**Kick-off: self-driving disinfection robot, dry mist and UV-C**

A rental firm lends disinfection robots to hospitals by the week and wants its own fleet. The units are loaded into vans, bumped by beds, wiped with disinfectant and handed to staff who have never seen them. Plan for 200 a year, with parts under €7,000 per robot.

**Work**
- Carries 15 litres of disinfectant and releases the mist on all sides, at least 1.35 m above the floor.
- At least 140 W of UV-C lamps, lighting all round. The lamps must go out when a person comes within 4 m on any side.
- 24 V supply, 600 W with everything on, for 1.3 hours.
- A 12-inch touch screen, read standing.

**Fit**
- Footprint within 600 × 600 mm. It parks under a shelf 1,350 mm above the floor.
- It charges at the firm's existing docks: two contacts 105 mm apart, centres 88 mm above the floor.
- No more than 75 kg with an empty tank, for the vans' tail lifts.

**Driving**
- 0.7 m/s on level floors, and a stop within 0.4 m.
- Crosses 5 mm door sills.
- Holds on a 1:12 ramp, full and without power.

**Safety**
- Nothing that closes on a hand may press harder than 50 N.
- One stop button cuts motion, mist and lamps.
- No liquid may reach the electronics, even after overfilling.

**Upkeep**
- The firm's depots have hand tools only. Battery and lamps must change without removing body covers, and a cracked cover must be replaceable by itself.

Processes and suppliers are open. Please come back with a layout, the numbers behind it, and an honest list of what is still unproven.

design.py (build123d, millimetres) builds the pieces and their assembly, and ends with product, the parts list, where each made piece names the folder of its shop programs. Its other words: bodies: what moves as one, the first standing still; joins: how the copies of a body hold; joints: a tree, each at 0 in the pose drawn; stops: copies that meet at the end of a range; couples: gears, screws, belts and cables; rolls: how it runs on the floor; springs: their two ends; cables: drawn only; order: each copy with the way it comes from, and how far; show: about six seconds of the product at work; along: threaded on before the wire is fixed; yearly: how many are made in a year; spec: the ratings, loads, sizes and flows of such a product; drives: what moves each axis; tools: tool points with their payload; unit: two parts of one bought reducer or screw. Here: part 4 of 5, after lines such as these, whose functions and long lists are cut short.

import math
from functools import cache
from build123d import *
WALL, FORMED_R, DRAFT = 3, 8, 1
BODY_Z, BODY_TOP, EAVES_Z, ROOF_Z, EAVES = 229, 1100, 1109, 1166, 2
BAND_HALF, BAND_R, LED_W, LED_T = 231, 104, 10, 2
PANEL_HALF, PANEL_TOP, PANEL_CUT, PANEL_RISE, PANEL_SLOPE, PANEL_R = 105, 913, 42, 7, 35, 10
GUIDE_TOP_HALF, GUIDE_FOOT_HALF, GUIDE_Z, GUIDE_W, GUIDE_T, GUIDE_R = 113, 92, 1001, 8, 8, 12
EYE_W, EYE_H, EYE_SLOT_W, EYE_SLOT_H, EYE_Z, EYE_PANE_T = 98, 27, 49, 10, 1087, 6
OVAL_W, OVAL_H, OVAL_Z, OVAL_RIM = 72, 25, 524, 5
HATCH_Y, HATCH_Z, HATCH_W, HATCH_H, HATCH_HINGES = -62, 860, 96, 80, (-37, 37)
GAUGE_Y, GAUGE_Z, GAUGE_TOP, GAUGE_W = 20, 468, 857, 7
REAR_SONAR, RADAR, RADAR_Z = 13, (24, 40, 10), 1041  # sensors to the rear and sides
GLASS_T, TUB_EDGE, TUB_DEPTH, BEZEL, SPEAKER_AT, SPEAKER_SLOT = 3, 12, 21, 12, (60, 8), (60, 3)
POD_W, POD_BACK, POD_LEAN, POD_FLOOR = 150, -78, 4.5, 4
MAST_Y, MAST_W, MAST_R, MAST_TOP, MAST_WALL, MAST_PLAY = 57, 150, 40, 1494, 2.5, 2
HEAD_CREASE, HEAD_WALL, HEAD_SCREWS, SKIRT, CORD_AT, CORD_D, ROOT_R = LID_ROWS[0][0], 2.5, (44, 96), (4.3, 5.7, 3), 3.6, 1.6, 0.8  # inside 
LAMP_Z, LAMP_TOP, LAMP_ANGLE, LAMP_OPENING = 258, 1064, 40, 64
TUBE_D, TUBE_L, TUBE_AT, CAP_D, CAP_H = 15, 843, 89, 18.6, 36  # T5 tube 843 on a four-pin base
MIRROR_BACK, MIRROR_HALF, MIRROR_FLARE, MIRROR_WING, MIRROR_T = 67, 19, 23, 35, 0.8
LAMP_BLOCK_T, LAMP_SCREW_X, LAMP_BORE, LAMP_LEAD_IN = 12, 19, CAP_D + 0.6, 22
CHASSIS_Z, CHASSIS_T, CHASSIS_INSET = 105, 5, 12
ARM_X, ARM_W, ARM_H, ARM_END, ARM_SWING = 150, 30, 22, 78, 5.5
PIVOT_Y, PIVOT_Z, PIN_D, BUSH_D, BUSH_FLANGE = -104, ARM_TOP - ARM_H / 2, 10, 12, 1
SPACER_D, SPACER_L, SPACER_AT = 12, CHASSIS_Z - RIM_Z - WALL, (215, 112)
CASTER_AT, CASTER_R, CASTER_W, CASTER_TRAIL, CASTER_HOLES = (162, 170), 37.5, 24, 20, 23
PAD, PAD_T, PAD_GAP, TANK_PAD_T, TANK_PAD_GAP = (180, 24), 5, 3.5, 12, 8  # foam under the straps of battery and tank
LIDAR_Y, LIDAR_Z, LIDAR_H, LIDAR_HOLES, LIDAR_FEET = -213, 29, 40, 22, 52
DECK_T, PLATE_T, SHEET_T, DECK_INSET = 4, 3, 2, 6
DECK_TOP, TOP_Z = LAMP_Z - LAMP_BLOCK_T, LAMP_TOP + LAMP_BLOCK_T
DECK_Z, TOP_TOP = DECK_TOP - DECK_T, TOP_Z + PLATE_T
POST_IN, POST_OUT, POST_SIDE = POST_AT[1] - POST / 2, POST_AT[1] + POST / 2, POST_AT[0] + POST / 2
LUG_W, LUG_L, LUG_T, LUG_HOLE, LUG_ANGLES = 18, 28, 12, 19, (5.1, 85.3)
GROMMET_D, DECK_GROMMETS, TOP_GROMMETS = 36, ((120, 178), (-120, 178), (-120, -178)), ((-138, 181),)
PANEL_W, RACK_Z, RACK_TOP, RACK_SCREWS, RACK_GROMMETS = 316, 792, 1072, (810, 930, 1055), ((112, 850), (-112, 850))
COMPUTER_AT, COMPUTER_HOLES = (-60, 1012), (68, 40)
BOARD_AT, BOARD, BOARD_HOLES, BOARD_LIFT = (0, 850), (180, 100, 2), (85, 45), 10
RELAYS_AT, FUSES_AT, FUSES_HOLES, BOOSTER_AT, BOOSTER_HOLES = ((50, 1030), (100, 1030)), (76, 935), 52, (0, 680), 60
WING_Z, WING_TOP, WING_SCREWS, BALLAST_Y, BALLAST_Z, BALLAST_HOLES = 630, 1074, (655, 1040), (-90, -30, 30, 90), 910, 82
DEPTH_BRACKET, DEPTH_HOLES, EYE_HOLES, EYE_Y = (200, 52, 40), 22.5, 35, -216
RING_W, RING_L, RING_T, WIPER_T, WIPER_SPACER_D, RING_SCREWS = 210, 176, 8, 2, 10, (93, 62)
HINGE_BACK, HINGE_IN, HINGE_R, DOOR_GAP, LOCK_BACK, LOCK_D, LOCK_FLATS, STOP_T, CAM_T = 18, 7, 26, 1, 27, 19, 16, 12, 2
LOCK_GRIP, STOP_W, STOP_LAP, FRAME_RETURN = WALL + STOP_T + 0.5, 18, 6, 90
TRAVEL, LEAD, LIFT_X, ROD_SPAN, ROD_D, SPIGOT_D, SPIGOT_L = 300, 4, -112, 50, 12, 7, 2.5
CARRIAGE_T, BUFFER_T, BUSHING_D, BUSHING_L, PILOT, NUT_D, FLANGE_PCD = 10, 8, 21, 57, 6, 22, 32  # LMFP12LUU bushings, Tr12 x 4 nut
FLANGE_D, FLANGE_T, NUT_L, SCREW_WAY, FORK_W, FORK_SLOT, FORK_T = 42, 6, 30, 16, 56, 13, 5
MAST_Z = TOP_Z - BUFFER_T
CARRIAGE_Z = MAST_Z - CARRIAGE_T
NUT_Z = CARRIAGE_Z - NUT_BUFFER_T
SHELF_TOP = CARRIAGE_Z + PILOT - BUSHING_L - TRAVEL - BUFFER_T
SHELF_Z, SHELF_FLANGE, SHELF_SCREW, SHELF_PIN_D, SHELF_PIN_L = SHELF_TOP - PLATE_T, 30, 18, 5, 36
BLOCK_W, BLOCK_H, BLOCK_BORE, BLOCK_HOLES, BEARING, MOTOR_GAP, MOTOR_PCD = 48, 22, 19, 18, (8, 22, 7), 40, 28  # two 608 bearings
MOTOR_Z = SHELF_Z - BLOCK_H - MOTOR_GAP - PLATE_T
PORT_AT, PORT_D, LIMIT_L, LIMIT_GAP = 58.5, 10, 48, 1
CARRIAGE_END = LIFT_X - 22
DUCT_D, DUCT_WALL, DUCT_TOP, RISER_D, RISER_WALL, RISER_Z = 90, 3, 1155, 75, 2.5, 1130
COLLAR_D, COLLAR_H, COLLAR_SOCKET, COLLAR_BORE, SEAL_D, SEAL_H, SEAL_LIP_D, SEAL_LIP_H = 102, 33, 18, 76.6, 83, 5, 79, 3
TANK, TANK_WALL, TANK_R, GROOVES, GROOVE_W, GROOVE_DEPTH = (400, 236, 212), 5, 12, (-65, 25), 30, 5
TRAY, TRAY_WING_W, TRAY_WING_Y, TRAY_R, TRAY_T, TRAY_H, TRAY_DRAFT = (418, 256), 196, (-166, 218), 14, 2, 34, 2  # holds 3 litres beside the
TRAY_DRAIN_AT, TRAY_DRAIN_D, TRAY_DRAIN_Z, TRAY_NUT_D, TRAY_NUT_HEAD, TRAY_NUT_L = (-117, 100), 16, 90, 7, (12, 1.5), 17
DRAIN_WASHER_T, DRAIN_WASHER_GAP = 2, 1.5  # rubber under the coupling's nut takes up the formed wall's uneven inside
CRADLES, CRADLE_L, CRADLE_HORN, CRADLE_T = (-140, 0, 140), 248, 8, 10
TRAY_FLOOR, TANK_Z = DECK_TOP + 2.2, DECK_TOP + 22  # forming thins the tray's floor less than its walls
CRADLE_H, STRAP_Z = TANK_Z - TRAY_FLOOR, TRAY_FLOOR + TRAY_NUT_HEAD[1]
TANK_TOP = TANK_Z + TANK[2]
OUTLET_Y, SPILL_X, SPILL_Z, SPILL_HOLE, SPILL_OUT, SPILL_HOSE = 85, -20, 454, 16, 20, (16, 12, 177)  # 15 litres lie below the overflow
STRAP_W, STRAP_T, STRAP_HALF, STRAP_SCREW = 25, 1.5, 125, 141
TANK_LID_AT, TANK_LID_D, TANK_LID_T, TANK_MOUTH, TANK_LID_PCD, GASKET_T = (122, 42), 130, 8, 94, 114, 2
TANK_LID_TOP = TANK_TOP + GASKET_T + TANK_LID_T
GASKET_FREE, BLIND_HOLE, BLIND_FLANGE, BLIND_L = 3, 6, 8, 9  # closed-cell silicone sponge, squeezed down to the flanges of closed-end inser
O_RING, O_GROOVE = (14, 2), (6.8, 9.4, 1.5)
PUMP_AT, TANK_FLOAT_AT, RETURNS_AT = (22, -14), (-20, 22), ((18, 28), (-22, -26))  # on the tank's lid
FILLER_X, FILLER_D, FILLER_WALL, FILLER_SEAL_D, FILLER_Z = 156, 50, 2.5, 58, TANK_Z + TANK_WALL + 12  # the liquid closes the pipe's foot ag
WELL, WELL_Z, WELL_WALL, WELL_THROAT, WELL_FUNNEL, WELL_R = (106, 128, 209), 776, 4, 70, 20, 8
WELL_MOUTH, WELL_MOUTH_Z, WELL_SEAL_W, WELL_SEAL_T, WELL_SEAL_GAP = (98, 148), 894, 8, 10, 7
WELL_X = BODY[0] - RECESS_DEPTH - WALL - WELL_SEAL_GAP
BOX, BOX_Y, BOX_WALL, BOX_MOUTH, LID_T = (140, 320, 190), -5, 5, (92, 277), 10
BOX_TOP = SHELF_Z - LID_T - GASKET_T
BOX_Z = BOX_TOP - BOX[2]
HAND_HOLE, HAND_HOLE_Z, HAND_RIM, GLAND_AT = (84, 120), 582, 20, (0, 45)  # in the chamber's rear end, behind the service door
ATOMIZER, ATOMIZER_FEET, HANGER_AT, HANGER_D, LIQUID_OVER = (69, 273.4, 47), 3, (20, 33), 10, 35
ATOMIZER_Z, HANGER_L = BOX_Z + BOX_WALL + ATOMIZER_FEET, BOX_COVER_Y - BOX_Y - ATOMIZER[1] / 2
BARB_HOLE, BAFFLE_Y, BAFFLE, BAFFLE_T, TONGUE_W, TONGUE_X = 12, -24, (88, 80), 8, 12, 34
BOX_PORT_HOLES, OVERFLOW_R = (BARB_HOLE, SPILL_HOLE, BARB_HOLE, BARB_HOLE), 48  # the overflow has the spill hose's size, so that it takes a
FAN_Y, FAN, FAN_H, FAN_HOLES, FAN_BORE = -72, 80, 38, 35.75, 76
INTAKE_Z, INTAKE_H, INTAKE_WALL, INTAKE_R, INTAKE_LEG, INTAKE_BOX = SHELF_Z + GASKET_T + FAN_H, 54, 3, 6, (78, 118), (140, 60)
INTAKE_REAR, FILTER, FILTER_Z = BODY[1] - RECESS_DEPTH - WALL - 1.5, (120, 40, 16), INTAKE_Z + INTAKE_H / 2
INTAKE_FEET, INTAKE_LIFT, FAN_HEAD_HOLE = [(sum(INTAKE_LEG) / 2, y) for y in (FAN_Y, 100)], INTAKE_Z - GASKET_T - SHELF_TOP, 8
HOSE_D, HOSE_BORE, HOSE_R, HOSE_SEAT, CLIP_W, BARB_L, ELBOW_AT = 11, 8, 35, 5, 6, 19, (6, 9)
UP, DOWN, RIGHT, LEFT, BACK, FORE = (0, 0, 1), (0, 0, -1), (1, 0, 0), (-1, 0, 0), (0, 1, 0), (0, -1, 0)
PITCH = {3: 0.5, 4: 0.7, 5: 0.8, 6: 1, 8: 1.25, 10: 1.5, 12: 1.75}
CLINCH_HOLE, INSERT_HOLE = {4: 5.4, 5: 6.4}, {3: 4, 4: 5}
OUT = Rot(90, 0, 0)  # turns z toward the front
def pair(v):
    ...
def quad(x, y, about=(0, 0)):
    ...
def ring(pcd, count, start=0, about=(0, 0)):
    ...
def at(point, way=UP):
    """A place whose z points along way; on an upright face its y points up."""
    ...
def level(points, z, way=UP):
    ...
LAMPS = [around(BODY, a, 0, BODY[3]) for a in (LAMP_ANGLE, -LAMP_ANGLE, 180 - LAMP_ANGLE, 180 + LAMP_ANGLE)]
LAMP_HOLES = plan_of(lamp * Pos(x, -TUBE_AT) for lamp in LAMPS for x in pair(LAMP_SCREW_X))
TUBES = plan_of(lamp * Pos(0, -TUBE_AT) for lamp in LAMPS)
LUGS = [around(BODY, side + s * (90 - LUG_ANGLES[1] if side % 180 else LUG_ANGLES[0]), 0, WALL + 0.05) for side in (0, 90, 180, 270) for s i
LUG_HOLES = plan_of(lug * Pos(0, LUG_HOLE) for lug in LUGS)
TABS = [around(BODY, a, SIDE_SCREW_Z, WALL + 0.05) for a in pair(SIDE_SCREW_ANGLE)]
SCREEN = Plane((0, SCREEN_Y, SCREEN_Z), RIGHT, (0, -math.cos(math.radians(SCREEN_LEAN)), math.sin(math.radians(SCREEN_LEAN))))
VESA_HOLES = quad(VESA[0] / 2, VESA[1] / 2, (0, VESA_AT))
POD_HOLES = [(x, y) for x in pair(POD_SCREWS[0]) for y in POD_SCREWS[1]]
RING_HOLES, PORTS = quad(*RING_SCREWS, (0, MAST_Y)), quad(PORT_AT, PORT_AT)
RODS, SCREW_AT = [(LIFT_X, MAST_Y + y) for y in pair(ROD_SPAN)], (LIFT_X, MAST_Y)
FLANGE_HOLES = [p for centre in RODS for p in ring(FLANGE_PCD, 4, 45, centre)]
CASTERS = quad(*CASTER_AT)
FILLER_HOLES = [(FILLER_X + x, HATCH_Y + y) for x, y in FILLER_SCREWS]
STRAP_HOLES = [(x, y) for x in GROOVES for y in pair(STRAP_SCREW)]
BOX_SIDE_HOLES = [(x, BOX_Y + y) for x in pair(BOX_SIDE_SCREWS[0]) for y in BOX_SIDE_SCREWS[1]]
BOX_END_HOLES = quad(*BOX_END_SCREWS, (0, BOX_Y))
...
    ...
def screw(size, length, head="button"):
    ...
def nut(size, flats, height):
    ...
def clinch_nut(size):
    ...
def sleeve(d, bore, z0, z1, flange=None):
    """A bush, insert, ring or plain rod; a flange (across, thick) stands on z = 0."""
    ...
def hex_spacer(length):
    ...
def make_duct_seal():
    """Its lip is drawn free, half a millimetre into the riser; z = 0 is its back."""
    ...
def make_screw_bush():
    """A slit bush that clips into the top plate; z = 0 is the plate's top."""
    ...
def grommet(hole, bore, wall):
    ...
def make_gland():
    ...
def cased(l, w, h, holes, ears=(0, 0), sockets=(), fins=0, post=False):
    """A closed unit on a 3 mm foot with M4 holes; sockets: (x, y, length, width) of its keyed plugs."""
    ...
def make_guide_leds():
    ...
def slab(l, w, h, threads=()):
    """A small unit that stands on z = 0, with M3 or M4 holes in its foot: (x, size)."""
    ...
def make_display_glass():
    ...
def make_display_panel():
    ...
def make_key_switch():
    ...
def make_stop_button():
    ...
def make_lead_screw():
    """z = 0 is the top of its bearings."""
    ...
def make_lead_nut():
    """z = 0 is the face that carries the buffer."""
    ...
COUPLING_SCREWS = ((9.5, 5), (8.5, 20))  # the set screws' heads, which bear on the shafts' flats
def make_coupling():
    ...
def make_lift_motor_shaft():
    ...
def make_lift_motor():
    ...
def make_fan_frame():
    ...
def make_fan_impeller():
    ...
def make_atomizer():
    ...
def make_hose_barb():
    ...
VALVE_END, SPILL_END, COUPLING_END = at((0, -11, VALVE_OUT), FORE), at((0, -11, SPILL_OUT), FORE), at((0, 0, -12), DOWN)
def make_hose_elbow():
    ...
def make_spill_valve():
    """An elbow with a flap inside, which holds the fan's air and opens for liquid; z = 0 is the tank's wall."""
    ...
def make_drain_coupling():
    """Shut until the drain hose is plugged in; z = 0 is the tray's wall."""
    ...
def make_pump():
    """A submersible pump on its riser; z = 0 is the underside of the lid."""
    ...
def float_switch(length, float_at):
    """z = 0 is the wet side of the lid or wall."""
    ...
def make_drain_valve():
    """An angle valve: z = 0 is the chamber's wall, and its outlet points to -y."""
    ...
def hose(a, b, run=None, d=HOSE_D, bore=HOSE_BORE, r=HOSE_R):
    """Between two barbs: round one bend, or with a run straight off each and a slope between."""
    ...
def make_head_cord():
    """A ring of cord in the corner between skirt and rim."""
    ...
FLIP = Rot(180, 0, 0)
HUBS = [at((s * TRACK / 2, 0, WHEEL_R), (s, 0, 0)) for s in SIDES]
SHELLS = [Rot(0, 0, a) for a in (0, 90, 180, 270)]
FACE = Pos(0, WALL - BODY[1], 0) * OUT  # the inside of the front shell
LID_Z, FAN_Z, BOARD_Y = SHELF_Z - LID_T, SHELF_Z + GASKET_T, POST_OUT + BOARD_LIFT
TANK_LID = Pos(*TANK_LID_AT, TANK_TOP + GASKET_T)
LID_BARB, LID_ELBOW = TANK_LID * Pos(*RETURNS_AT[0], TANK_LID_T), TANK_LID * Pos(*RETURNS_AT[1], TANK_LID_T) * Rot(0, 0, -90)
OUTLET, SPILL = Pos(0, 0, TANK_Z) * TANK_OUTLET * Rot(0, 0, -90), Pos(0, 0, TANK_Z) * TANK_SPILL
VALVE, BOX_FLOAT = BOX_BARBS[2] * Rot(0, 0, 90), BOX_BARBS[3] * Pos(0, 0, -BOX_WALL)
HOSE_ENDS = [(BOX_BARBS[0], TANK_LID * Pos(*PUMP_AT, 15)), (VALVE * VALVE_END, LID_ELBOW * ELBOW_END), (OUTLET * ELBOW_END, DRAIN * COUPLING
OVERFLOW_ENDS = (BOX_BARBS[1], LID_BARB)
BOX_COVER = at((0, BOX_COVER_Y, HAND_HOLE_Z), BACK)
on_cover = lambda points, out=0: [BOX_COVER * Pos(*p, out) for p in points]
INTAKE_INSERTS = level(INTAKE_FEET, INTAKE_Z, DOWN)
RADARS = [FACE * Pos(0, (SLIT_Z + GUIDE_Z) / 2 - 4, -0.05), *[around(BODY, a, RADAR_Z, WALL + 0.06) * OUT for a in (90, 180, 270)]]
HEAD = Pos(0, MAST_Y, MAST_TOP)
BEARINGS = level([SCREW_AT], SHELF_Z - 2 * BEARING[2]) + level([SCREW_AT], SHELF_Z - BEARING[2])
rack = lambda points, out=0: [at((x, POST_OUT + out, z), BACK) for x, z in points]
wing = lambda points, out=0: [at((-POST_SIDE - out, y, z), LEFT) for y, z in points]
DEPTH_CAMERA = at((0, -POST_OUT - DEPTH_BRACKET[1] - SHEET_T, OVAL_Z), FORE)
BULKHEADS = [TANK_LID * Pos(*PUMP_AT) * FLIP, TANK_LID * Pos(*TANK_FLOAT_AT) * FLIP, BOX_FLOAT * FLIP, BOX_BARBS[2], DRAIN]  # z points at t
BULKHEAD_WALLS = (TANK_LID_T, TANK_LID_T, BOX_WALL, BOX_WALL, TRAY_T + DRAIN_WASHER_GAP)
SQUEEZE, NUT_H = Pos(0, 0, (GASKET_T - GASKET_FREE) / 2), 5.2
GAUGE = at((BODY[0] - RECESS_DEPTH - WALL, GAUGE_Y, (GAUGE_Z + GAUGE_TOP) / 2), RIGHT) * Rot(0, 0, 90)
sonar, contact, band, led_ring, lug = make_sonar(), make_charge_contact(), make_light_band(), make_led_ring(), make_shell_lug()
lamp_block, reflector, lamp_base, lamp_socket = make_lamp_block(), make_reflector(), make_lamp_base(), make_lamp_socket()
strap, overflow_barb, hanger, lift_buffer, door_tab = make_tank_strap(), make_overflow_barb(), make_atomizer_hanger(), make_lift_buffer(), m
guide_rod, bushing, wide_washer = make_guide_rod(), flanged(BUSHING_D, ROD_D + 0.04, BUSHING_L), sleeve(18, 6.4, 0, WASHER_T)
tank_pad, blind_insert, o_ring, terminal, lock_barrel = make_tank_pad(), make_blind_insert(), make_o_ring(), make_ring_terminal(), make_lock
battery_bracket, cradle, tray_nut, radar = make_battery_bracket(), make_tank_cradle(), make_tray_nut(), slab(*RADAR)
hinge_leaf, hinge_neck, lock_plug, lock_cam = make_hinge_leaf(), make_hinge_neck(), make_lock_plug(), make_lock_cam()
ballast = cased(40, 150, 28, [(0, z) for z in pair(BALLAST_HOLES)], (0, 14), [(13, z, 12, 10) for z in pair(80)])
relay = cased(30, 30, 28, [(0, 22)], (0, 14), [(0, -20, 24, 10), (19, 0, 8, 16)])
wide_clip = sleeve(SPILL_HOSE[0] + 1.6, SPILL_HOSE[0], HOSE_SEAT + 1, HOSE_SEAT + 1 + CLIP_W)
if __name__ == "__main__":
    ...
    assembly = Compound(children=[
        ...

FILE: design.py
        Pos(*TRAY_DRAIN_AT, TRAY_DRAIN_Z) * make_tray_drain(),  # Tray drain-1
        *[p * tray_nut for p in level(STRAP_HOLES, TRAY_FLOOR)],  # Tray nut
        *[at((x - CRADLE_T / 2, 0, TRAY_FLOOR), RIGHT) * cradle for x in CRADLES],  # Tank cradle
        Pos(0, 0, TANK_Z) * make_tank(),  # Tank-1
        OUTLET * make_hose_elbow(),  # Tank outlet-1
        DRAIN * make_drain_coupling(),  # Drain coupling-1
        DRAIN * Pos(0, 0, -TRAY_T - (DRAIN_WASHER_GAP + DRAIN_WASHER_T) / 2) * washer(20, 12.1, DRAIN_WASHER_T),  # Drain washer-1
        SPILL * make_spill_valve(),  # Spill valve-1
        SPILL * SPILL_END * sleeve(*SPILL_HOSE[:2], HOSE_SEAT, HOSE_SEAT + SPILL_HOSE[2]),  # Spill hose-1
        SPILL * SPILL_END * wide_clip,  # Spill clip-1
        *[Pos(x, 0, STRAP_Z) * Rot(0, 0, 90) * strap for x in GROOVES],  # Tank strap
        *[Pos(x, 0, TANK_TOP - GROOVE_DEPTH + TANK_PAD_GAP - TANK_PAD_T) * Rot(0, 0, 90) * tank_pad for x in GROOVES],  # Tank pad
        *[p * screw(5, 12) for p in level(STRAP_HOLES, STRAP_Z + STRAP_T)],  # Strap screw
        *[p * blind_insert for p in level(TANK_INSERTS, TANK_TOP) + level([*BOX_SIDE_HOLES, *BOX_END_HOLES], BOX_TOP) + level(FAN_SCREWS, SHELF_Z) + on_cover(HAND_SCREWS, -GASKET_T) + INTAKE_INSERTS],  # Insert M4
        Pos(*TANK_LID_AT, TANK_TOP) * SQUEEZE * make_tank_gasket(),  # Tank gasket-1
        TANK_LID * make_tank_lid(),  # Tank lid-1
        *[p * screw(4, 16) for p in level(TANK_INSERTS, TANK_LID_TOP) + level(BOX_END_HOLES, SHELF_Z) + on_cover(HAND_SCREWS, LID_T)],  # Lid screw
        TANK_LID * Pos(*PUMP_AT) * make_pump(),  # Pump-1
        TANK_LID * Pos(*TANK_FLOAT_AT) * float_switch(TANK[2] - 8, TANK[2] - 25),  # Tank level sender-1
        BOX_BARBS[0] * make_hose_barb(),  # Hose barb-1
        *[p * overflow_barb for p in OVERFLOW_ENDS],  # Overflow barb
        LID_ELBOW * make_hose_elbow(),  # Hose elbow-1
        *[p * Pos(0, 0, -t) * FLIP * nut(12, 18, 6) for p, t in zip(BULKHEADS, BULKHEAD_WALLS)],  # Bulkhead nut
        *[p * Pos(0, 0, O_GROOVE[2] / 2) * o_ring for p in BULKHEADS],  # Bulkhead seal
        Pos(FILLER_X, HATCH_Y, TANK_TOP - TANK_WALL) * grommet(FILLER_SEAL_D, FILLER_D - 1.4, TANK_WALL),  # Filler seal-1
        Pos(FILLER_X, HATCH_Y, FILLER_Z) * make_filler_pipe(),  # Filler pipe-1
        Pos(FILLER_X, HATCH_Y, SHELF_TOP) * make_filler_plate(),  # Filler plate-1
        *[p * sleeve(INSERT_HOLE[4], 4, -8, 0) for p in level(FILLER_HOLES, SHELF_TOP, DOWN)],  # Filler insert
        *[p * screw(4, 10) for p in level(FILLER_HOLES, SHELF_Z, DOWN)],  # Filler screw
        Pos(FILLER_X, HATCH_Y, WELL_Z) * make_filler_well(),  # Filler well-1
        at((WELL_X + (WELL_SEAL_GAP - WELL_SEAL_T) / 2, HATCH_Y, WELL_MOUTH_Z), RIGHT) * make_well_gasket(),  # Well gasket-1
        Pos(0, BOX_Y, BOX_Z) * make_mist_chamber(),  # Mist chamber-1
        VALVE * make_drain_valve(),  # Drain valve-1
        Location() * hose(*HOSE_ENDS[0]),  # Feed hose-1
        Location() * hose(*OVERFLOW_ENDS, d=SPILL_HOSE[0], bore=SPILL_HOSE[1], r=OVERFLOW_R),  # Overflow hose-1
        Location() * hose(*HOSE_ENDS[1], 36),  # Drain hose-1
        Location() * hose(*HOSE_ENDS[2], 36),  # Outlet hose-1
        *[p * sleeve(HOSE_D + 1.6, HOSE_D, HOSE_SEAT + 1, HOSE_SEAT + 1 + CLIP_W) for ends in HOSE_ENDS for p in ends],  # Hose clip
        *[p * wide_clip for p in OVERFLOW_ENDS],  # Overflow clip
        Pos(0, BOX_Y, BOX_TOP) * SQUEEZE * make_chamber_gasket(),  # Chamber gasket-1
        Pos(0, 0, LID_Z) * make_chamber_lid(),  # Chamber lid-1
        at((0, BAFFLE_Y + BAFFLE_T / 2, LID_Z), FORE) * make_baffle(),  # Baffle-1
        Pos(0, MAST_Y, LID_Z) * make_fixed_duct(),  # Fixed duct-1
        Pos(0, MAST_Y, DUCT_TOP - COLLAR_SOCKET) * make_duct_collar(),  # Duct collar-1
        Pos(0, MAST_Y, DUCT_TOP - COLLAR_SOCKET + COLLAR_H - SEAL_LIP_H) * make_duct_seal(),  # Duct seal-1

        Pos(0, BOX_Y, ATOMIZER_Z) * make_atomizer(),  # Atomizer-1
        BOX_COVER * Pos(0, 0, -GASKET_T) * SQUEEZE * make_cover_gasket(),  # Cover gasket-1
        BOX_COVER * make_chamber_cover(),  # Chamber cover-1
        *[p * hanger for p in on_cover(HANGERS, -HANGER_L)],  # Atomizer hanger
        *[p * sleeve(10, 5.05, 0, 1) for p in on_cover(HANGERS, LID_T)],  # Hanger washer
        *[p * screw(5, 20) for p in on_cover(HANGERS, LID_T + 1)],  # Hanger screw
        BOX_FLOAT * float_switch(48, 36),  # Chamber level switch-1
        BOX_COVER * Pos(*GLAND_AT, LID_T) * make_gland(),  # Gland-1
        Pos(0, FAN_Y, SHELF_Z) * SQUEEZE * make_fan_gasket(),  # Fan gasket-1
        Pos(0, FAN_Y, FAN_Z) * make_fan_frame(),  # Fan frame-1
        Pos(0, FAN_Y, FAN_Z) * make_fan_impeller(),  # Fan impeller-1
        Location() * make_air_intake(),  # Air intake-1
        INTAKE_MOUTH * Pos(0, 0, 2.5 - FILTER[2]) * make_intake_filter(),  # Intake filter-1
        *[p * hex_spacer(INTAKE_LIFT) for p in level(INTAKE_FEET, INTAKE_Z - GASKET_T)],  # Intake spacer
        *[p * screw(4, 10) for p in level(INTAKE_FEET, SHELF_Z, DOWN)],  # Intake screw
        *[p * screw(4, 45, "cap") for p in level(FAN_SCREWS, INTAKE_Z)],  # Fan screw
        Pos(0, 0, SHELF_Z) * make_lift_deck(),  # Lift deck-1
        *[p * screw(4, 20) for p in level(BOX_SIDE_HOLES, SHELF_TOP)],  # Chamber screw
        Pos(*SCREW_AT, SHELF_Z - BLOCK_H) * make_bearing_block(),  # Bearing block-1
        *[p * sleeve(12.5, BEARING[0], 0, BEARING[2]) for p in BEARINGS],  # Bearing inner ring
        *[p * sleeve(BEARING[1], 12.6, 0, BEARING[2]) for p in BEARINGS],  # Bearing outer ring
        *[p * screw(4, 12) for p in level(quad(BLOCK_HOLES, BLOCK_HOLES, SCREW_AT), SHELF_TOP) + level(quad(BLOCK_HOLES, BLOCK_HOLES, SCREW_AT), MOTOR_Z, DOWN)],  # Lift drive screw
        Pos(*SCREW_AT, SHELF_Z) * make_lead_screw(),  # Lead screw-1
        Pos(*SCREW_AT, NUT_Z) * make_lead_nut(),  # Lead nut-1
        Pos(*SCREW_AT, NUT_Z) * make_nut_buffer(),  # Nut buffer-1
        Pos(*SCREW_AT, NUT_Z - FLANGE_T - FORK_T) * make_nut_fork(),  # Nut fork-1
        *[p * screw(4, 10, "cap") for p in level(ring(FLANGE_PCD, 4, 45, SCREW_AT), NUT_Z - FLANGE_T - FORK_T, DOWN)],  # Fork screw
        BEARINGS[0] * FLIP * nut(8, 13, 9.2),  # Lock nut-1
        *[p * hex_spacer(MOTOR_GAP) for p in level(quad(BLOCK_HOLES, BLOCK_HOLES, SCREW_AT), SHELF_Z - BLOCK_H)],  # Hex spacer
        Pos(*SCREW_AT, MOTOR_Z + 12) * make_coupling(),  # Coupling-1
        *[at((LIFT_X + x, MAST_Y, MOTOR_Z + 12 + z), RIGHT) * sleeve(4, 0, -6, 0) for x, z in COUPLING_SCREWS],  # Set screw
        Pos(*SCREW_AT, MOTOR_Z) * make_motor_plate(),  # Motor plate-1
        Pos(*SCREW_AT, MOTOR_Z) * make_lift_motor(),  # Lift motor-1
        Pos(*SCREW_AT, MOTOR_Z) * make_lift_motor_shaft(),  # Lift motor shaft-1
        *[p * screw(3, 8) for p in level(ring(MOTOR_PCD, 4, 0, SCREW_AT), MOTOR_Z + PLATE_T)],  # Motor screw
        *[p * guide_rod for p in level(RODS, SHELF_TOP)],  # Guide rod
        *[p * screw(5, 12) for p in level(RODS, SHELF_Z, DOWN) + level(RODS, TOP_TOP)],  # Guide rod screw
        *[p * lift_buffer for p in level(RODS, SHELF_TOP) + level(RODS, MAST_Z)],  # Lift buffer
        Pos(0, 0, CARRIAGE_Z) * make_carriage(),  # Carriage-1
        *[p * bushing for p in level(RODS, CARRIAGE_Z)],  # Ball bushing
        *[p * screw(4, 14, "cap") for p in level(FLANGE_HOLES, CARRIAGE_Z - FLANGE_T, DOWN)],  # Flange screw
        Pos(0, POST_OUT + SHEET_T, 0) * OUT * make_electronics_panel(),  # Electronics panel-1
        *[p * FLIP * clinch_nut(4) for p in rack(RACK_M4) + wing(WING_M4) + [tab * Pos(0, PLATE_T) * OUT for tab in TABS]],  # Clinch nut M4
        *[p * grommet(GROMMET_D, GROMMET_D - 4, SHEET_T) for p in rack(RACK_GROMMETS)],  # Panel grommet
        rack([COMPUTER_AT], SHEET_T)[0] * cased(122, 110, 45, quad(*COMPUTER_HOLES), (14, 0), [(0, -59, 100, 8)], 12),  # Computer-1
        *[p * sleeve(4.2, 3, 0, BOARD_LIFT) for p in rack(quad(*BOARD_HOLES, BOARD_AT))],  # Board standoff
        rack([BOARD_AT], BOARD_LIFT)[0] * make_control_board(),  # Control board-1
        *[p * screw(3, 8) for p in rack(quad(*BOARD_HOLES, BOARD_AT), BOARD_LIFT + BOARD[2])],  # Board screw
        *[p * relay for p in rack(RELAYS_AT, SHEET_T)],  # Relay
        rack([FUSES_AT], SHEET_T)[0] * cased(90, 60, 30, [(x, 0) for x in pair(FUSES_HOLES)], (14, 0), [(0, 34, 76, 8), (-54, 20, 18, 16)]),  # Fuse block-1
        at((-POST_SIDE - SHEET_T, 0, 0), RIGHT) * make_ballast_panel(),  # Ballast panel-1
        *[p * ballast for p in wing([(y, BALLAST_Z) for y in BALLAST_Y], SHEET_T)],  # Ballast
        wing([BOOSTER_AT], SHEET_T)[0] * cased(106, 74, 30, [(x, 0) for x in pair(BOOSTER_HOLES)], (14, 0), [(0, -41, 60, 8), (-57, 22, 8, 20)], 10),  # Boost converter-1
        *[p * screw(4, 8) for p in rack(RACK_M4, SHEET_T + 3) + wing(WING_M4, SHEET_T + 3)],  # Panel screw
        *[p * sleeve(12, 0, 0, LIMIT_L) for p in wing(LIMITS, LIMIT_GAP - CARRIAGE_END - POST_SIDE)],  # Limit switch
        *[p * nut(12, 18, 6) for p in wing(LIMITS, -6) + wing(LIMITS, SHEET_T)],  # Limit switch nut
        at((0, -POST_OUT, OVAL_Z), FORE) * make_camera_bracket(),  # Camera bracket-1
        DEPTH_CAMERA * slab(90, 25, 25, [(x, 3) for x in pair(DEPTH_HOLES)]),  # Depth camera-1
        *[DEPTH_CAMERA * Pos(x, 0, -SHEET_T) * FLIP * screw(3, 8) for x in pair(DEPTH_HOLES)],  # Depth camera screw
        *[p * Pos(0, 0, z) * lamp_block for z in (DECK_TOP, LAMP_TOP) for p in LAMPS],  # Lamp block
        *[p * Pos(0, 0, DECK_TOP) * reflector for p in LAMPS],  # Reflector
        *[p * at((0, MIRROR_T - MIRROR_BACK, z + LAMP_BLOCK_T / 2), BACK) * screw(4, 6) for z in (DECK_TOP, LAMP_TOP) for p in LAMPS],  # Reflector screw
        *[p * screw(4, 16) for p in level(LAMP_HOLES, DECK_Z, DOWN)],  # Lower lamp screw
        *[p * screw(4, 12) for p in level(LAMP_HOLES, TOP_TOP)],  # Upper lamp screw
        *[p * lamp_socket for p in level(TUBES, DECK_TOP)],  # Lamp socket
        *[p * lamp_base for p in level(TUBES, LAMP_Z)],  # Lamp base
        *[p * sleeve(TUBE_D, TUBE_D - 2, CAP_H, TUBE_L - CAP_H) for p in level(TUBES, LAMP_Z)],  # UV tube
        *[p * sleeve(CAP_D, 0, -CAP_H, 0) for p in level(TUBES, LAMP_Z + TUBE_L)],  # Lamp cap
        Pos(0, 0, TOP_Z) * make_top_plate(),  # Top plate-1
        Pos(*SCREW_AT, TOP_TOP) * make_screw_bush(),  # Screw bush-1
        *[p * grommet(GROMMET_D, GROMMET_D - 4, PLATE_T) for p in level(TOP_GROMMETS, TOP_Z)],  # Top grommet
        Pos(0, EYE_Y, TOP_TOP) * slab(90, 26, 18, [(x, 4) for x in pair(EYE_HOLES)]),  # Camera-1
        *[p * screw(4, 8) for p in level(EYE_SCREWS, TOP_Z, DOWN)],  # Camera screw
        *[p * screw(5, 12) for p in level(RING_HOLES, TOP_Z, DOWN)],  # Ring spacer screw
        Pos(0, MAST_Y, MAST_Z) * make_chimney(),  # Chimney-1
        *[p * screw(5, 20, "cap") for p in level(MAST_SCREWS, CARRIAGE_Z, DOWN)],  # Chimney screw
        Pos(0, 0, TOP_TOP + SPACER_L) * make_guide_ring(),  # Guide ring-1
        Pos(0, 0, TOP_TOP + SPACER_L + RING_T) * make_wiper(),  # Wiper-1
        *[p * sleeve(WIPER_SPACER_D, 5.3, 0, WIPER_T) for p in level(RING_HOLES, TOP_TOP + SPACER_L + RING_T)],  # Wiper spacer
        SHELLS[0] * make_front_shell(),  # Front shell-1
        SHELLS[1] * make_hatch_shell(),  # Hatch shell-1
        SHELLS[2] * make_rear_shell(),  # Rear shell-1
        SHELLS[3] * make_side_shell(),  # Side shell-1
        *[p * Pos(0, 0, z) * lug for z in (DECK_TOP, TOP_TOP) for p in LUGS],  # Shell lug
        *[p * screw(5, 20) for p in level(LUG_HOLES, TOP_TOP + LUG_T)],  # Lug screw
        *[tab * Pos(0, -WALL - 0.05) * OUT * screw(4, 10) for tab in TABS],  # Side screw
        FACE * Pos(0, 0, WALL - GUIDE_T) * make_light_guide(),  # Light guide-1
        FACE * Pos(0, 0, WALL - GUIDE_T - LED_T) * make_guide_leds(),  # Guide LEDs-1
        FACE * make_inset(),  # Inset-1
        FACE * make_camera_window(),  # Camera window-1
        FACE * Pos(0, EYE_Z) * make_camera_pane(),  # Camera pane-1
        FACE * make_slit_window(),  # Slit window-1
        *[p * Pos(0, 0, -RADAR[2]) * radar for p in RADARS],  # Person sensor
        FACE * Pos(0, OVAL_Z, WALL + PANEL_RISE) * make_oval_bezel(),  # Oval bezel-1
        FACE * Pos(0, OVAL_Z, WALL + PANEL_RISE - 1) * make_oval_window(),  # Oval window-1
        GAUGE * make_level_window(),  # Level window-1
        GAUGE * FLIP * slab(GAUGE_TOP - GAUGE_Z - 6, 16, 5),  # Level bar-1
        KEY_SWITCH * make_key_switch(),  # Key switch-1
        STOP_BUTTON * make_stop_button(),  # Stop button-1
        STOP_BUTTON * Pos(0, 0, -WALL - 0.08) * FLIP * nut(22, 27, 5),  # Stop button nut-1
        HATCH * Pos(0, WALL) * OUT * make_hatch(),  # Hatch-1
        DOOR * Pos(0, WALL) * OUT * make_service_door(),  # Service door-1
        HATCH * Pos(HATCH_H, WALL + STOP_T) * OUT * make_door_stop(),  # Door stop-1
        DOOR * Pos(0, WALL + STOP_T) * OUT * make_door_frame(),  # Door frame-1
        *[p * hinge_leaf for p in HINGES],  # Hinge leaf
        *[p * hinge_neck for p in HINGES],  # Hinge neck
        *[p * lock_barrel for p in LOCKS],  # Lock barrel
        *[p * lock_plug for p in LOCKS],  # Lock plug
        *[p * Pos(0, 0, -WALL) * FLIP * nut(LOCK_D, 22, 3) for p in (*LOCKS, KEY_SWITCH * Pos(0, 0, -0.05))],  # Barrel nut
        *[p * Pos(0, 0, -LOCK_GRIP - CAM_T) * lock_cam for p in LOCKS],  # Lock cam
        *[p * Pos(0, 0, -LOCK_GRIP - CAM_T) * FLIP * screw(3, 8) for p in LOCKS],  # Cam screw
        Location() * make_top_deck(),  # Top deck-1
        *[p * screw(5, 25) for p in level(RING_HOLES, ROOF_Z)],  # Deck screw
        SCREEN.location * make_screen_housing(),  # Screen housing-1
        *[p * sleeve(INSERT_HOLE[4], 4, -POD_FLOOR, 0) for p in level(POD_HOLES, ROOF_Z, DOWN)],  # Housing insert
        SCREEN.location * make_display_glass(),  # Display bezel-1
        SCREEN.location * make_display_panel(),  # Display-1
        *[SCREEN.location * Pos(*p, -TUB_DEPTH) * FLIP * screw(4, 8) for p in VESA_HOLES],  # Display screw
        *[p * screw(4, 8) for p in level(POD_HOLES, ROOF_Z - WALL, DOWN)],  # Housing screw
        Pos(0, MAST_Y, RISER_Z) * make_riser_duct(),  # Riser duct-1
        HEAD * make_head_bowl(),  # Head bowl-1
        *[HEAD * Pos(*p, HEAD_WALL) * sleeve(10, 5.05, 0, 1) for p in PORTS],  # Bowl washer
        *[HEAD * Pos(*p, HEAD_WALL + 1) * screw(5, 16) for p in PORTS],  # Bowl screw
        HEAD * make_head_cord(),  # Head seal-1
        HEAD * make_head_lid(),  # Head lid-1
        *[HEAD * p * sleeve(INSERT_HOLE[3], 3, -6, 0) for p in level(quad(*HEAD_SCREWS), HEAD_CREASE, DOWN)],  # Insert M3
        *[HEAD * p * screw(3, 8, "cap") for p in level(quad(*HEAD_SCREWS), HEAD_CREASE - HEAD_WALL, DOWN)],  # Head screw
    ])


# ---- The product
def copies(name, first, last=None):
    """copies("Pin", 4) is Pin-1 to Pin-4, copies("Pin", 3, 4) is Pin-3 and Pin-4."""
    return [f"{name}-{k}" for k in (range(1, first + 1) if last is None else range(first, last + 1))]


def numbered(k, *names):
    return [f"{name}-{k}" for name in names]


def made(material, finish, *names, **words):
    return {name: {"folder": name.lower().replace(" ", "_"), "material": material, "finish": finish, **words} for name in names}


def bought(what, finish, grams, material=None, **words):
    return {"bought": what, "finish": finish, "grams": grams, **({"material": material} if material else {}), **words}


def thread(male, d, z0, z1, points=((0, 0),), pitch=None):
    return [{"male": male, "d": d, "pitch": pitch or PITCH[d], "from": [x, y, z0], "to": [x, y, z1]} for x, y in points]


def rounded(vector):
    return [round(v, 3) + 0.0 for v in Vector(vector)]


def axis_of(place):
    return rounded(Plane(place).z_dir)


def put(names, way=UP, travel=60, **words):
    return {"put": [names] if isinstance(names, str) else names, "from": rounded(way), "travel": travel, **words}


def group(name, first, *steps):
    return {"group": name, "steps": [{"put": [first] if isinstance(first, str) else first}, *steps]}


def hung(name, way):
    """A shell comes in level, and drops onto its pins."""
    return {"put": ["@" + name], "path": [[0, 0, 10], rounded(Vector(way) * 120)]}


def joined(names, to, how):
    return [[name, to, how] for name in ([names] if isinstance(names, str) else names)]


def hinge(name, on, point, axis, **words):
    return {"name": name, "type": "hinge", "on": on, "moves": name, "at": rounded(point), "axis": rounded(axis), **words}


WHITE, SILVER, BLACK, GREY, LILAC = "white plastic", "#b4b6b8 paint", "black plastic", "dark grey paint", "#c4bcff plastic"
HUB_SERVO = "hub servo motor 24 V 150 W, 6.5 inch, with Hall sensors, 1024-line encoder and spring-applied brake 4 N m"
CASTER = "swivel caster 75 mm, polyurethane, 60 kg"
UV_LAMP = "UV-C lamp T5 843 mm 40 W, four-pin"
SCREW_SET = "lead screw Tr12x4 with machined ends and bronze flange nut"
GEARMOTOR = "DC motor 24 V 25 W with 14:1 gear head and Hall encoder"
HOSE = "silicone hose 8 x 11"
MIST_FAN = "fan 80x38 with brushless motor 24 V 12 W IP68"
DISPLAY = "touch display 12.1 inch 24 V 12 W with loudspeakers, VESA 200 x 100"
NECK_HINGE, CAM_LOCK = "concealed gooseneck hinge, stainless, bonded", "stainless cam lock 19 mm, quarter turn"
# These screws and nuts are A4 stainless, since the robot is wiped down and stands in its own mist. Those of the base and the lift get a medium threadlocker.
STAINLESS = {
    "ISO7380 M3x8": ("Lidar screw", "Motor screw", "Board screw", "Cam screw", "Depth camera screw"),
    "ISO7380 M4x6": ("Lidar bracket screw", "Reflector screw", "Access screw"),
    "ISO7380 M4x8": ("Chassis screw", "Panel screw", "Camera screw", "Display screw", "Housing screw", "Cliff screw"), "ISO7380 M4x10": ("Side screw", "Filler screw", "Intake screw", "Battery door screw"),
    "ISO7380 M4x12": ("Lift drive screw", "Upper lamp screw"), "ISO7380 M4x16": ("Lid screw", "Lower lamp screw"), "ISO7380 M4x20": ("Chamber screw",),
    "ISO7380 M5x8": ("Caster screw", "Battery screw"), "ISO7380 M5x12": ("Cover screw", "Guide rod screw", "Ring spacer screw", "Strap screw", "Ear screw"),
    "ISO7380 M5x16": ("Bridge screw", "Bowl screw"), "ISO7380 M5x20": ("Lug screw", "Hanger screw"), "ISO7380 M5x25": ("Deck screw",), "ISO7380 M6x10": ("Slot screw",),
    "ISO7380 M6x12": ("Buffer screw",), "ISO7380 M6x16": ("Spring rod screw",), "ISO7380 M8x20": ("Pillar screw", "Post screw"),
    "ISO4762 M3x8": ("Head screw",), "ISO4762 M4x14": ("Flange screw",), "ISO4762 M4x45": ("Fan screw",), "ISO4762 M5x16": ("Cheek screw",),
    "ISO4762 M5x20": ("Chimney screw",), "ISO4762 M6x40": ("Clamp screw",), "ISO4762 M4x10": ("Fork screw",), "ISO4026 M4x6": ("Set screw",),
    "ISO4032 M6": ("Contact nut",), "ISO4035 M12": ("Bulkhead nut",), "ISO4035 M12x1": ("Limit switch nut",), "ISO7040 M8": ("Lock nut",)}
STANDARD = {
    "DIN6799 8": ("E-clip",), "CLINCH M4": ("Clinch nut M4",), "CLINCH M5": ("Clinch nut M5",), "STUD M5x12": ("Shell pin",), "STANDOFF M3x10": ("Board standoff",),
    "INSERT M4x4": ("Housing insert",), "INSERT M4x8": ("Filler insert", "Tab insert"), "INSERT M3x6": ("Insert M3",), "GLAND M12": ("Gland",), "BEARING 608": ("Bearing inner ring", "Bearing outer ring")}

PIECES = {
    **made("ABS", WHITE, "Front shell", "Hatch shell", "Rear shell", "Side shell", "Base cover", "Shell lug", "Hatch", "Door stop", "Door frame", "Battery door", "Door tab"),
    **made("ABS", SILVER, "Top deck", "Lower rim"), **made("ABS", "#9a9c9e paint", "Inset"),
    **made("acrylic", LILAC, "Light band", "Light guide"), **made("acrylic", BLACK, "Camera window", "Slit window", "Oval window"),
    **made("acrylic", "#c8c8c4 plastic", "Camera pane", "Lidar window", "Level window"),  # they look pale but pass light, as the black windows pass infrared
    **made("ABS", WHITE, "Screen housing"), **made("PP", WHITE, "Head bowl", "Head lid"), **made("PA12", "white paint", "Oval bezel"), **made("PA12", BLACK, "Lidar bezel"),
    **made("aluminium 6063-T6", "white paint", "Chimney"), **made("aluminium 6063-T6", "aluminium", "Post"), **made("aluminium 5052-H32", "white paint", "Lamp block", "Service door"),
    **made("aluminium 1050-H14", "polished aluminium", "Reflector"),
    **made("mild steel S235", GREY, "Chassis plate", "Battery bracket", "Battery strap", "Spring bridge"),
    **made("aluminium 5052-H32", "aluminium", "Lower deck", "Top plate", "Lift deck", "Electronics panel", "Ballast panel", "Camera bracket", "Lidar bracket", "Motor plate", "Access cover"),
    **made("aluminium 6061-T6", "aluminium", "Suspension arm", "Axle clamp", "Pivot cheek", "Base pillar", "Carriage", "Bearing block"),
    **made("aluminium 6061-T6", "aluminium", "Spacer", threads=thread(False, 5, 0, 14) + thread(False, 5, SPACER_L, SPACER_L - 14)),
    **made("aluminium 6061-T6", "aluminium", "Cover spacer", threads=thread(True, 5, -2, -15)),
    **made("stainless steel 303", "stainless steel", "Pivot pin", "Spring rod"), **made("stainless steel 304", "stainless steel", "Tank strap", "Lock cam"),
    **made("stainless steel 316", "stainless steel", "Atomizer hanger"), **made("spring steel", "zinc steel", "Suspension spring"),
    **made("brass C360", "nickel", "Charge contact"), **made("acetal (POM)", WHITE, "Guide ring", "Nut fork"),
    **made("rubber NR", "black rubber", "Arm buffer", "Lift buffer", "Nut buffer"), **made("felt", "grey felt", "Wiper"),
    **made("foam", "grey rubber", "Tank gasket", "Chamber gasket", "Cover gasket", "Fan gasket", "Well gasket", "Strap pad", "Tank pad"),
    **made("foam", "black rubber", "Intake filter"),
    **made("HDPE", "#e6e6dc plastic", "Tank", "Air intake"),
    **made("PP", "#d2d4cc plastic", "Drip tray", "Tray drain", "Tank cradle", "Tank lid", "Filler pipe", "Filler plate", "Filler well"),
    **made("PP", "#d2d4cc plastic", "Mist chamber", "Chamber lid", "Chamber cover", "Baffle", "Fixed duct", "Duct collar", "Riser duct"),
    **made("FR4", "green plastic", "Control board"),
    **{name: {"bought": size} for size, names in STANDARD.items() for name in names},
    **{name: {"bought": size, "finish": "stainless steel", "material": "stainless steel 316"} for size, names in STAINLESS.items() for name in names},
    "Bulkhead seal": {"bought": "ORING 14x2", "material": "rubber FKM"}, **dict.fromkeys(("Bowl washer", "Hanger washer"), bought("sealing washer 5 x 10 x 1", WHITE, 0.2, "PTFE")),
    "Insert M4": bought("closed-end knurled insert M4 with flange", "stainless steel", 2, "stainless steel 316", threads=thread(False, 4, GASKET_T, 2 - BLIND_L)),
    "Wiper spacer": bought("spacer 5.3 x 10 x 2", "stainless steel", 1, "stainless steel 316"), "Shelf pin": bought("spring pin ISO 8752 5 x 36", "stainless steel", 3, "stainless steel 420"),
    "Tray nut": bought("closed-end rivet nut M5 with under-head seal", "stainless steel", 4, "stainless steel 316", threads=thread(False, 5, TRAY_NUT_HEAD[1], 3 - TRAY_NUT_L)),
    "Ring terminal": bought("tinned ring terminal M6, 90 degrees, 4 mm2", "nickel", 2, "copper"),
    "Hub stator": bought(HUB_SERVO, "steel", 1500), "Hub brake": bought(HUB_SERVO, "steel", 600), "Hub rotor": bought(HUB_SERVO, "black paint", 1250), "Tyre": bought(HUB_SERVO, "grey rubber", 450),
    "Caster plate": bought(CASTER, "zinc steel", 140), "Caster fork": bought(CASTER, "zinc steel", 140), "Caster wheel": bought(CASTER, "grey rubber", 130),
    "Pivot bush": bought("flanged polymer bush 10x12x10", "grey plastic", 1, "PA6"), "Screw bush": bought("slit polymer clip bush 8x10 for 3 mm plate", "grey plastic", 1, "PA6"),
    **dict.fromkeys(("Buffer washer", "Contact washer"), bought("washer DIN 9021 M6", "zinc steel", 3)),
    "Battery": bought("LiFePO4 battery 24 V 40 Ah with protection board, thermistor and RS-485 gauge", "#2a4f9a plastic", 9000),
    "Lidar": bought("lidar 360 degrees 5 V 2 W", BLACK, 170, threads=thread(False, 3, 0, -8, quad(LIDAR_HOLES, LIDAR_HOLES))),
    "Servo driver": bought("dual servo driver 24 V 2 x 15 A, RS-485, with two brake outputs", "black paint", 430), "Contactor": bought("DC contactor 24 V 60 A", BLACK, 220),
    "Main fuse": bought("fuse holder with 50 A fuse and 7.5 A branch fuse", BLACK, 70), "Sonar": bought("ultrasonic range sensor 5 V, bus", BLACK, 12),
    "Front bumper": bought("safety bumper, skinned polyurethane foam 60 mm deep with normally closed contact strip, made to contour", "black rubber", 300, "foam"),
    "Cliff sensor": bought("infrared drop sensor 5 V, open collector", BLACK, 10), "Dock receiver": bought("infrared docking receiver 5 V", BLACK, 8),
    "Band LEDs": bought("LED strip 24 V 5 W, blue", "#6a5cff plastic", 20), "Guide LEDs": bought("LED strip 24 V 2 W, blue", "#6a5cff plastic", 8),
    "Deck grommet": bought("rubber grommet 36 x 4", "black rubber", 4, "rubber EPDM"), "Top grommet": bought("rubber grommet 36 x 3", "black rubber", 4, "rubber EPDM"),
    "Panel grommet": bought("rubber grommet 36 x 2", "black rubber", 3, "rubber EPDM"), "Filler seal": bought("pipe grommet 50 in 58", "black rubber", 10, "rubber EPDM"),
    "Slot nut": bought("slot nut M6 for slot 8, with sprung ball", "zinc steel", 8, threads=thread(False, 6, -0.8, -7)),
    "Pump": bought("submersible pump 24 V 5 W, 240 L/h, 3 m head, on a riser", "grey plastic", 160, "PP", threads=thread(True, 12, 0, 18)),
    "Tank level sender": bought("float level sender, reed chain in 5 mm steps, 10 to 180 ohm", WHITE, 50, "PP", threads=thread(True, 12, 0, 20)),
    "Chamber level switch": bought("side-mounted float switch", WHITE, 25, "PP", threads=thread(True, 12, 0, 20)),
    "Hose barb": bought("spin-weld hose barb 8 mm", WHITE, 2, "PP"), "Hose elbow": bought("spin-weld hose elbow 8 mm, PP", WHITE, 3, "PP"),
    "Overflow barb": bought("spin-weld hose barb 12 mm", WHITE, 3, "PP"),
    "Tank outlet": bought("spin-weld hose elbow 8 mm, PE", WHITE, 3, "HDPE"), "Spill valve": bought("spin-weld overflow elbow 12 mm with check flap, 5 mbar", WHITE, 10, "HDPE"),
    "Drain coupling": bought("self-closing panel coupling for 8 mm hose", WHITE, 12, "PP", threads=thread(True, 12, 0, -12)),
    "Drain washer": bought("rubber washer 12 x 20 x 2", "black rubber", 0.5, "rubber EPDM"),
    **{name: bought("silicone hose 12 x 16", "#e6e6dc rubber", grams, "silicone", tube=SPILL_HOSE[0]) for name, grams in (("Spill hose", 18), ("Overflow hose", 13))},
    **dict.fromkeys(("Spill clip", "Overflow clip"), bought("ear clamp 16 mm", "stainless steel", 2, "stainless steel 316")),
    **{name: bought(HOSE, "#e6e6dc rubber", grams, "silicone", tube=HOSE_D) for name, grams in (("Feed hose", 12), ("Drain hose", 6), ("Outlet hose", 6))},
    "Hose clip": bought("ear clamp 11 mm", "stainless steel", 2, "stainless steel 316"), "Chassis grommet": bought("rubber grommet 14 x 5", "black rubber", 1, "rubber EPDM"),
    "Drain valve": bought("solenoid angle valve 24 V 4 W, normally open", BLACK, 110, "PP", threads=thread(True, 12, 0, -14)),
    "Duct seal": bought("lip seal 75x83x5", "black rubber", 6, "rubber EPDM"), "Head seal": bought("sealing cord ring 1.6 mm", "grey rubber", 3, "silicone"),
    "Atomizer": bought("ultrasonic atomizer, ten discs, 1.7 MHz, 48 V 270 W, with dry-run cut-out", "stainless steel", 970, "stainless steel 316",
                       threads=[{"male": False, "d": 5, "pitch": PITCH[5], "from": [x, ATOMIZER[1] / 2, HANGER_AT[1]], "to": [x, ATOMIZER[1] / 2 - 12, HANGER_AT[1]]} for x in pair(HANGER_AT[0])]),
    "Fan frame": bought(MIST_FAN, BLACK, 150), "Fan impeller": bought(MIST_FAN, BLACK, 40),
    "Lead screw": bought(SCREW_SET, "steel", 300, threads=thread(True, 8, -13, -27)), "Lead nut": bought(SCREW_SET, "bronze", 120, threads=thread(False, 4, -FLANGE_T, 0, ring(FLANGE_PCD, 4, 45))),
    **{name: bought(f"hex spacer M4x{length}, male and female", "stainless steel", 12, "stainless steel 316", threads=thread(True, 4, 0, 8) + thread(False, 4, -length, 10 - length))
       for name, length in (("Hex spacer", MOTOR_GAP), ("Intake spacer", INTAKE_LIFT))},
    "Coupling": bought("beam coupling 6 to 8 mm", "aluminium", 18, threads=[{"male": False, "d": 4, "pitch": PITCH[4], "from": [10, 0, z], "to": [x - 5.5, 0, z]} for x, z in COUPLING_SCREWS]),
    "Lift motor": bought(GEARMOTOR, "steel", 460, threads=thread(False, 3, 0, -8, ring(MOTOR_PCD, 4))), "Lift motor shaft": bought(GEARMOTOR, "steel", 15),
    "Guide rod": bought("hardened, ground and chromed shaft 12 h6, ends stepped to 7 and tapped M5", "chrome", 330,
                        threads=thread(False, 5, -SPIGOT_L, 14 - SPIGOT_L) + thread(False, 5, TOP_Z - SHELF_TOP + SPIGOT_L, TOP_Z - SHELF_TOP + SPIGOT_L - 14)),
    "Ball bushing": bought("stainless linear ball bushing LMFP12LUU", "stainless steel", 110, "stainless steel 420"),
    "Computer": bought("navigation computer 24 V 25 W with inertial unit and wireless link", "black paint", 800), "Relay": bought("power relay 24 V 30 A", BLACK, 40),
    "Fuse block": bought("six-way blade fuse block", BLACK, 150), "Boost converter": bought("DC converter 24 V to 48 V 7 A", "aluminium", 480),
    "Ballast": bought("UV lamp ballast 24 V 40 W", WHITE, 170), "Limit switch": bought("inductive limit switch M12, 4 mm, NPN open collector", "nickel", 30, threads=thread(True, 12, 0, LIMIT_L, pitch=1)),
    "Depth camera": bought("depth camera, USB", "black paint", 75, threads=thread(False, 3, 0, 8, [(x, 0) for x in pair(DEPTH_HOLES)])),
    "Camera": bought("camera, USB", "black paint", 50, threads=thread(False, 4, 0, 8, [(x, 0) for x in pair(EYE_HOLES)])),
    "Lamp socket": bought("four-pin lamp socket", WHITE, 8), "Lamp base": bought(UV_LAMP, WHITE, 15), "UV tube": bought(UV_LAMP, "clear", 75, "glass"), "Lamp cap": bought(UV_LAMP, WHITE, 15),

    "Person sensor": bought("radar person sensor 24 GHz 5 V, 120 degrees, 6 m", BLACK, 12), "Level bar": bought("LED level bar 5 V 1 W", WHITE, 30),
    "Key switch": bought("key switch 19 mm 24 V 10 A", "chrome", 35, threads=thread(True, LOCK_D, 0, -14, pitch=1)),
    "Stop button": bought("emergency stop button 22 mm, latching, two channels", "#c0281e plastic", 45, threads=thread(True, 22, 0, -14, pitch=1)),
    "Stop button nut": bought("panel nut M22x1", BLACK, 3, threads=thread(False, 22, 0, 5, pitch=1)),
    "Barrel nut": bought("panel nut M19x1", "nickel", 4, threads=thread(False, LOCK_D, 0, 3, pitch=1)),
    "Hinge leaf": bought(NECK_HINGE, "stainless steel", 10, "stainless steel 316"), "Hinge neck": bought(NECK_HINGE, "stainless steel", 20, "stainless steel 316"),
    "Lock barrel": bought(CAM_LOCK, "chrome", 20, threads=thread(True, LOCK_D, 0, -14, pitch=1)), "Lock plug": bought(CAM_LOCK, "chrome", 12, threads=thread(False, 3, 0.1 - LOCK_GRIP - CAM_T, -8)),
    "Display bezel": bought(DISPLAY, BLACK, 150), "Display": bought(DISPLAY, "#23233a plastic", 950, threads=thread(False, 4, WALL - TUB_DEPTH, WALL - TUB_DEPTH + 8, VESA_HOLES)),
}
WHEELS, DOORS = ("left", "right"), (("hatch", "Hatch-1", "Hatch shell-1", HATCH), ("door", "Service door-1", "Rear shell-1", DOOR))
DOOR_STOPS = ("Door stop-1", "Door frame-1")
HOSES = (("Feed hose-1", "Hose barb-1", "Pump-1"), ("Overflow hose-1", "Overflow barb-1", "Overflow barb-2"), ("Drain hose-1", "Drain valve-1", "Hose elbow-1"), ("Outlet hose-1", "Tank outlet-1", "Drain coupling-1"))
SHELL_NAMES = ("Front shell-1", "Hatch shell-1", "Rear shell-1", "Side shell-1")
two = lambda name, k, skip=0: copies(name, skip + 2 * k - 1, skip + 2 * k)  # the k-th pair of copies
lugs = lambda k: two("Shell lug", k) + two("Shell lug", k, 8)
HOSE_CLIPS = (two("Hose clip", 1), two("Overflow clip", 1), two("Hose clip", 2), two("Hose clip", 3))

BODIES = {
    "frame": ["Chassis plate-1"],
    **{f"{side} arm": numbered(k, "Suspension arm", "Hub stator", "Hub brake", "Axle clamp") + two("Pivot bush", k) + two("Clamp screw", k) for k, side in enumerate(WHEELS, 1)},
    **{f"{side} wheel": numbered(k, "Hub rotor", "Tyre") for k, side in enumerate(WHEELS, 1)},
    **{f"swivel {k}": [f"Caster fork-{k}"] for k in range(1, 5)}, **{f"caster {k}": [f"Caster wheel-{k}"] for k in range(1, 5)},
    "lift nut": numbered(1, "Lead nut", "Nut buffer", "Nut fork") + copies("Fork screw", 4),
    "mast": numbered(1, "Carriage", "Chimney", "Riser duct", "Head bowl", "Head seal", "Head lid") + copies("Ball bushing", 2) + copies("Flange screw", 8)
    + [name for kind in ("Chimney screw", "Bowl washer", "Bowl screw", "Insert M3", "Head screw") for name in copies(kind, 4)],
    "lift screw": numbered(1, "Lead screw", "Lock nut", "Coupling", "Lift motor shaft") + copies("Bearing inner ring", 2) + copies("Set screw", 2), "fan": ["Fan impeller-1"],
    **{name: [leaf, *two("Hinge neck", k), *numbered(k, "Lock barrel", "Barrel nut")] for k, (name, leaf, _, _) in enumerate(DOORS, 1)},
    **{f"{name} lock": numbered(k, "Lock plug", "Lock cam", "Cam screw") for k, (name, *_) in enumerate(DOORS, 1)},
}

JOINTS = [
    *[hinge(f"{side} arm", "frame", (x, PIVOT_Y, PIVOT_Z), RIGHT, range=[-ARM_SWING, ARM_SWING]) for side, x in zip(WHEELS, pair(ARM_X))],
    *[hinge(f"{side} wheel", f"{side} arm", hub.position, RIGHT) for side, hub in zip(WHEELS, HUBS)],
    *[hinge(f"swivel {k}", "frame", (x, y, CHASSIS_Z - 12), UP) for k, (x, y) in enumerate(CASTERS, 1)],
    *[hinge(f"caster {k}", f"swivel {k}", (x, y + CASTER_TRAIL, CASTER_R), RIGHT) for k, (x, y) in enumerate(CASTERS, 1)],
    {"name": "lift", "type": "slide", "on": "frame", "moves": "lift nut", "at": [*SCREW_AT, CARRIAGE_Z], "axis": UP, "range": [-TRAVEL, 0]},
    {"name": "head", "type": "slide", "on": "lift nut", "moves": "mast", "at": [*SCREW_AT, CARRIAGE_Z], "axis": UP, "range": [0, TRAVEL], "after": {"lift": -TRAVEL},
     "holds_by": "hand"},  # a hand under the head holds it back while the nut runs on; let go, it sinks onto the nut
    hinge("lift screw", "frame", (*SCREW_AT, SHELF_Z - BEARING[2]), UP), hinge("fan", "frame", (0, FAN_Y, FAN_Z + 16), UP),
    *[hinge(name, "frame", (frame * Pos(-HINGE_BACK, HINGE_IN)).position, -Vector(axis_of(frame)), range=[0, 90], after={f"{name} lock": 90}, holds_by="hand") for name, _, _, frame in DOORS],
    *[hinge(f"{name} lock", name, lock.position, axis_of(lock), range=[0, 90], holds_by=numbered(k, "Lock plug", "Lock barrel")) for k, ((name, *_), lock) in enumerate(zip(DOORS, LOCKS), 1)],
]

JOINS = [
    ["Strap pad-1", "Battery strap-1", "glue"], *[[*numbered(k, "Tank pad", "Tank strap"), "glue"] for k in (1, 2)], *[[*numbered(k, "Clinch nut M5", "Battery bracket"), "press"] for k in (1, 2)],
    *[j for k in (1, 2) for j in joined(two("Pivot bush", k), f"Suspension arm-{k}", "press") + joined(numbered(k, "Arm buffer") + numbered(k + 2, "Arm buffer"), f"Spring rod-{k}", "press")],
    ["Lidar bezel-1", "Lower rim-1", "glue"], ["Lidar window-1", "Lidar bezel-1", "glue"], *joined(copies("Sonar", 8) + copies("Light band", 2) + ["Dock receiver-1", "Front bumper-1"], "Base cover-1", "glue"),
    *[[*numbered(k, "Band LEDs", "Light band"), "glue"] for k in (1, 2)],
    *joined(copies("Shell pin", 8) + copies("Deck grommet", 3), "Lower deck-1", "press"), *[[*numbered(k, "Shelf pin", "Post"), "press"] for k in range(1, 5)],
    *joined(copies("Tray nut", 4), "Lower deck-1", "crimp"), *joined(copies("Tray nut", 4), "Drip tray-1", "crimp"),
    *joined(copies("Clinch nut M5", 3, 10) + copies("Clinch nut M4", 19, 20) + ["Top grommet-1"], "Top plate-1", "press"), ["Screw bush-1", "Top plate-1", "snap"],
    *joined(copies("Clinch nut M4", 8) + copies("Board standoff", 4) + copies("Panel grommet", 2), "Electronics panel-1", "press"),
    *joined(copies("Clinch nut M4", 9, 18), "Ballast panel-1", "press"), *joined(copies("Insert M4", 31, 32) + ["Intake filter-1"], "Air intake-1", "press"),
    *[j for k in (1, 2) for j in ([f"Door tab-{k}", "Base cover-1", "glue"], [*numbered(k, "Tab insert", "Door tab"), "press"])],
    *joined(copies("Insert M4", 6) + ["Filler seal-1"], "Tank-1", "press"), *joined(copies("Insert M4", 7, 18) + copies("Insert M4", 23, 30), "Mist chamber-1", "press"),
    *joined(copies("Insert M4", 19, 22), "Chamber lid-1", "press"), *joined(copies("Housing insert", 4), "Screen housing-1", "press"), *joined(copies("Insert M3", 4), "Head lid-1", "press"),
    ["Filler pipe-1", "Filler seal-1", "press"], *joined(copies("Filler insert", 4), "Filler plate-1", "press"),
